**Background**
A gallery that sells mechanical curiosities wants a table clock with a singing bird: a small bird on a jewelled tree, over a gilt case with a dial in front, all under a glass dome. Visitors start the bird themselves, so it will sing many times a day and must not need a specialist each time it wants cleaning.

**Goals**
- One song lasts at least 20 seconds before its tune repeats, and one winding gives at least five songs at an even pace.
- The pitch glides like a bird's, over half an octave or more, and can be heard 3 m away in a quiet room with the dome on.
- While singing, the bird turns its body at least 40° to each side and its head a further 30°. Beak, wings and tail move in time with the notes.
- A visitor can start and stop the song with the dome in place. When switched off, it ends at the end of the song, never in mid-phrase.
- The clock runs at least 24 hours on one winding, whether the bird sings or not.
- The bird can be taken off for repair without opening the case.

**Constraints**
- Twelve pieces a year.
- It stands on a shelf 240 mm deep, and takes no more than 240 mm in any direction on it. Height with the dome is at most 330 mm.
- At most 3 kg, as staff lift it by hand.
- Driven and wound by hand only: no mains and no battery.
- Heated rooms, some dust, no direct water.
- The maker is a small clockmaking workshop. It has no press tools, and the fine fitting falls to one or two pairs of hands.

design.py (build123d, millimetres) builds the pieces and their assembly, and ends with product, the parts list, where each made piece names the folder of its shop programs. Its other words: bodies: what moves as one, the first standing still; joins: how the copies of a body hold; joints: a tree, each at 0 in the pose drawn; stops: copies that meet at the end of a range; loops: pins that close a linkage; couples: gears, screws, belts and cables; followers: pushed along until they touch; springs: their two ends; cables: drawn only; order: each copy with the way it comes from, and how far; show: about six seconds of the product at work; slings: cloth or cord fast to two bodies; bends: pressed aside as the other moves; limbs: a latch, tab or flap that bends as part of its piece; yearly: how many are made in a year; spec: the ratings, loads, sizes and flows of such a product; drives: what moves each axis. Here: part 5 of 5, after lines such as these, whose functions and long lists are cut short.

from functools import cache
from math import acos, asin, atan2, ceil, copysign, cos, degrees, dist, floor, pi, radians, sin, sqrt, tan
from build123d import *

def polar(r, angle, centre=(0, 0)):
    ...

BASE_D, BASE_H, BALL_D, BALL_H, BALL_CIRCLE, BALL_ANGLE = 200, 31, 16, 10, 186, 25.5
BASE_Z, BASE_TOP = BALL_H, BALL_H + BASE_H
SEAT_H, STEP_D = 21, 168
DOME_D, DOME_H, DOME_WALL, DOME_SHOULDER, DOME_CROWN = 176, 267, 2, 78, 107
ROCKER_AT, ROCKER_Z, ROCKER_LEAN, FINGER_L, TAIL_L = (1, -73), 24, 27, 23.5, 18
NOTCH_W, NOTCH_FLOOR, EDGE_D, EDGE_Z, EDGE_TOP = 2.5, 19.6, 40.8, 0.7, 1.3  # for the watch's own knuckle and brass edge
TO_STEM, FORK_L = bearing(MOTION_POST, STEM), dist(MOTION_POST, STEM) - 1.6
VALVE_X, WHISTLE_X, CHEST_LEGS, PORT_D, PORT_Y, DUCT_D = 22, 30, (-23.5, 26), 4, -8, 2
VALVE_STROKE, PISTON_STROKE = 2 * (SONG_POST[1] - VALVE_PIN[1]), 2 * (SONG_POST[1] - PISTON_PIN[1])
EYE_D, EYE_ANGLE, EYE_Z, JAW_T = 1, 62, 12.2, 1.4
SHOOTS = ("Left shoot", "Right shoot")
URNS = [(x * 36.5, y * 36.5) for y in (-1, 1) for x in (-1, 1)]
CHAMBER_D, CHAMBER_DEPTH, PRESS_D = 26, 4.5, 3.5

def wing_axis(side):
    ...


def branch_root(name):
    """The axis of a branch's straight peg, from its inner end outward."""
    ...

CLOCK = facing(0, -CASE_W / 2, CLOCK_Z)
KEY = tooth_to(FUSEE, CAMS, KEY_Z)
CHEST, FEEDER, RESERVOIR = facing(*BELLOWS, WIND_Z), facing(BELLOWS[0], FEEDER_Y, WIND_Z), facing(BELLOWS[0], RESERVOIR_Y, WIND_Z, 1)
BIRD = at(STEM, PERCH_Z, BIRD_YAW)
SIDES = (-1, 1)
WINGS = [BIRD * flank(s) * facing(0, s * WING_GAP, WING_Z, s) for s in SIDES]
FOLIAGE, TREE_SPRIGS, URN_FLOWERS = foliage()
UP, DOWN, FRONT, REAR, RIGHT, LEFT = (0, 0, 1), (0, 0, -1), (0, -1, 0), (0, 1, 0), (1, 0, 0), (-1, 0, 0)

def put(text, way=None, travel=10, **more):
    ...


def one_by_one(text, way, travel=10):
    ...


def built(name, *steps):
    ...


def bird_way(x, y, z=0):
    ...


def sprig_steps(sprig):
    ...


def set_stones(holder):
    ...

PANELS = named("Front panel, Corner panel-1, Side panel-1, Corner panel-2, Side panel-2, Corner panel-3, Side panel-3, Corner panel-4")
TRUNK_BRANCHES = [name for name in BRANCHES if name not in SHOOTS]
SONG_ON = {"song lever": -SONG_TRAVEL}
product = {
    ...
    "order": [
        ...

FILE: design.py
        built("head crank", put("Head crank"), put("Fork pin-1", UP, 5)),
        built("stem", put("Stem"), *one_by_one("Stem crank, Fork pin-2", DOWN), put("@head tube", UP, 110), put("@head crank", DOWN, 5), put("Grub screw-3", (*polar(1, TO_STEM), 0), 4)),
        put("@stem", path=[(*polar(5, TO_STEM), 0), (0, 0, 30)]),
        put("Lever spring-3", UP),
        put("Bridge", UP, 105),
        put("Plate screw-5..6", UP),
        put("Stem collar-1", UP, 105),
        put("Grub screw-1", RIGHT, 4),
        put("Lid pillar-1..2", UP, 70),
        put("Pillar screw-1..2", DOWN),
        built("flange", put("Bezel"), put("Knuckle-1, Knuckle-4", FRONT, 3)),
        built("case", put("Plinth"), *one_by_one(", ".join(PANELS), UP, 60), put("@flange", FRONT), put("Bezel screw-1..3", FRONT, 12), put("Bezel nut-1..3", REAR, 4)),
        put("@case", UP, 165),
        put("Case foot-1..8", DOWN),
        put("Wood screw-1..4", DOWN, 16),
        put("Large cloth-1..3, Small cloth-1..3, Grille cloth", DOWN),
        built("tree", put("Trunk"), put("Trunk bush", UP, 6), *(put(name, branch_root(name).direction, 6) for name in TRUNK_BRANCHES)),
        *map(sprig_steps, TREE_SPRIGS),
        *(
            built(
                f"flower {k}", put(f["setting"]), *(put(leaf[part], way * f["face"], 4) for leaf in f["leaves"] for part, way in (("stalk", -1), ("setting", 1))),
                put(f"Flower stem-{k}", -f["face"], 4), *map(set_stones, [f, *f["leaves"]]),
            )
            for k, f in enumerate(URN_FLOWERS, 1)
        ),
        built(
            "lid", put("Lid"), *one_by_one("Tall grass, Short grass, Grass fringe", UP, 25), put("Urn-1..4", UP), *(put(name, UP, 30) for name in SHOOTS), put("@tree", UP, 80),
            put("Lid screw-1..6", DOWN, 18), *(put("@" + s["stalk"], s["way"], 4) for s in TREE_SPRIGS),
            *(put(f"@flower {k}", UP, 8) for k in range(1, len(URNS) + 1)),
        ),
        put("@lid", UP, 100),
        put("Lid bolt-1..2", UP, 14),
        built("neck", put("Neck"), put("Neck pinion", UP)),
        *(
            built(f"wing {k}", put(f"Wing-{k}"), put(f"Wing lever-{k}", -wing.z_axis.direction, 2), put(f"Wing feathers-{k}", wing.z_axis.direction, 3))
            for k, wing in enumerate(WINGS, 1)
        ),
        built("needle", put("Needle"), put("Lifter", UP, 3)),
        built(
            "head", put("Head"), put("Upper beak", bird_way(-1, 0), 3), put("Lower beak", bird_way(-1, 0), 4), put("Beak pin", bird_way(0, 1), 7), put("Head feathers", UP, 6),
            *(put(f"Eye-{k}", bird_way(*polar(1, 180 + s * EYE_ANGLE)), 2) for k, s in enumerate(SIDES, 1)),
        ),
        built(
            "bird", put("Belly"), put("Breast feathers", DOWN, 6), put("@neck", UP, 6), put("Head wheel", UP, 5), put("Tail", UP, 3), put("Hinge pin-3", bird_way(0, -1), 5),
            put("@wing 1", UP, 8), put("@wing 2", UP, 8), *(put(f"Hinge pin-{k}", -wing_axis(s).located(BIRD).direction, 5) for k, s in enumerate(SIDES, 1)),
            put("@needle", UP, 118), *one_by_one("Needle spring, Back, Back feathers, Tail feathers", UP, 8), put("@head", UP, 6),
        ),
        put("@bird", UP, 118),
        put("Grub screw-4", bird_way(0, 1), 4),
        built("minute wheel", put("Minute pinion"), put("Minute wheel", REAR, 3)),
        built("watch", put("Watch movement, Centre arbor, Watch bolt"), put("Cannon pinion", FRONT), put("@minute wheel", FRONT), *one_by_one("Hour wheel, Dial, Hour hand, Minute hand, Hand collet", FRONT)),
        built("bezel ring", put("Bezel ring"), put("Knuckle-2..3", UP, 3), put("Thumb piece", DOWN, 3), put("Crystal", FRONT, 4)),
        put("@watch", turn={"at": (CLOCK * Pos(0, 0.1 - EDGE_D / 2, EDGE_Z)).position, "axis": RIGHT, "angle": 9}, path=[(0, 0, 0.4), (0, -20, 0)]),
        put("@bezel ring", FRONT, 8),
        put("Joint pin", RIGHT, 22),
        built("rocker", put("Rocker block"), *one_by_one("Rocker, Stud-1", FRONT, 5)),
        built(
            "base", put("Base"), put("Ball foot-1..8", DOWN), put("@rocker", DOWN, 40), put("Block screw-1..2", DOWN, 25),
            put("Song lever", (sin(radians(ROCKER_LEAN)), 0, -cos(radians(ROCKER_LEAN)))), *one_by_one("Wave washer, Lever bush, Wood screw-5, Song keeper, Keeper screw-1..2", DOWN, 16),
        ),
        put("@base", DOWN, 15),
        put("Case screw-1..4", DOWN, 50),
        built("key", put("Key pipe"), put("Key bar", KEY.x_axis.direction, 20)),
        put("@key", DOWN, 40),
        put("Set screw-1", -KEY.x_axis.direction, 5),
        put("Dome", UP, 200),
    ],
    "show": [
        {"move": SONG_ON, "seconds": 0.6},
        {"move": {"fusee": 180, "minute hand": 30}, "seconds": 6, "steady": True},
    ],
    "spec": {
        "grams": 2200,
        "size": [BASE_D, None, BASE_Z + SEAT_H + DOME_H],
        "flows": [{"of": "air", "bar": 0.007, "in": (CHEST * Pos(CHAMBER_D / 2 + 1, 0, 0)).position, "out": (CHEST * Pos(WHISTLE_X, 0, 0)).position, "open": {"valve": VALVE_STROKE}, "shut": {"valve": 0}, "bore": 0.8}],
    },
}
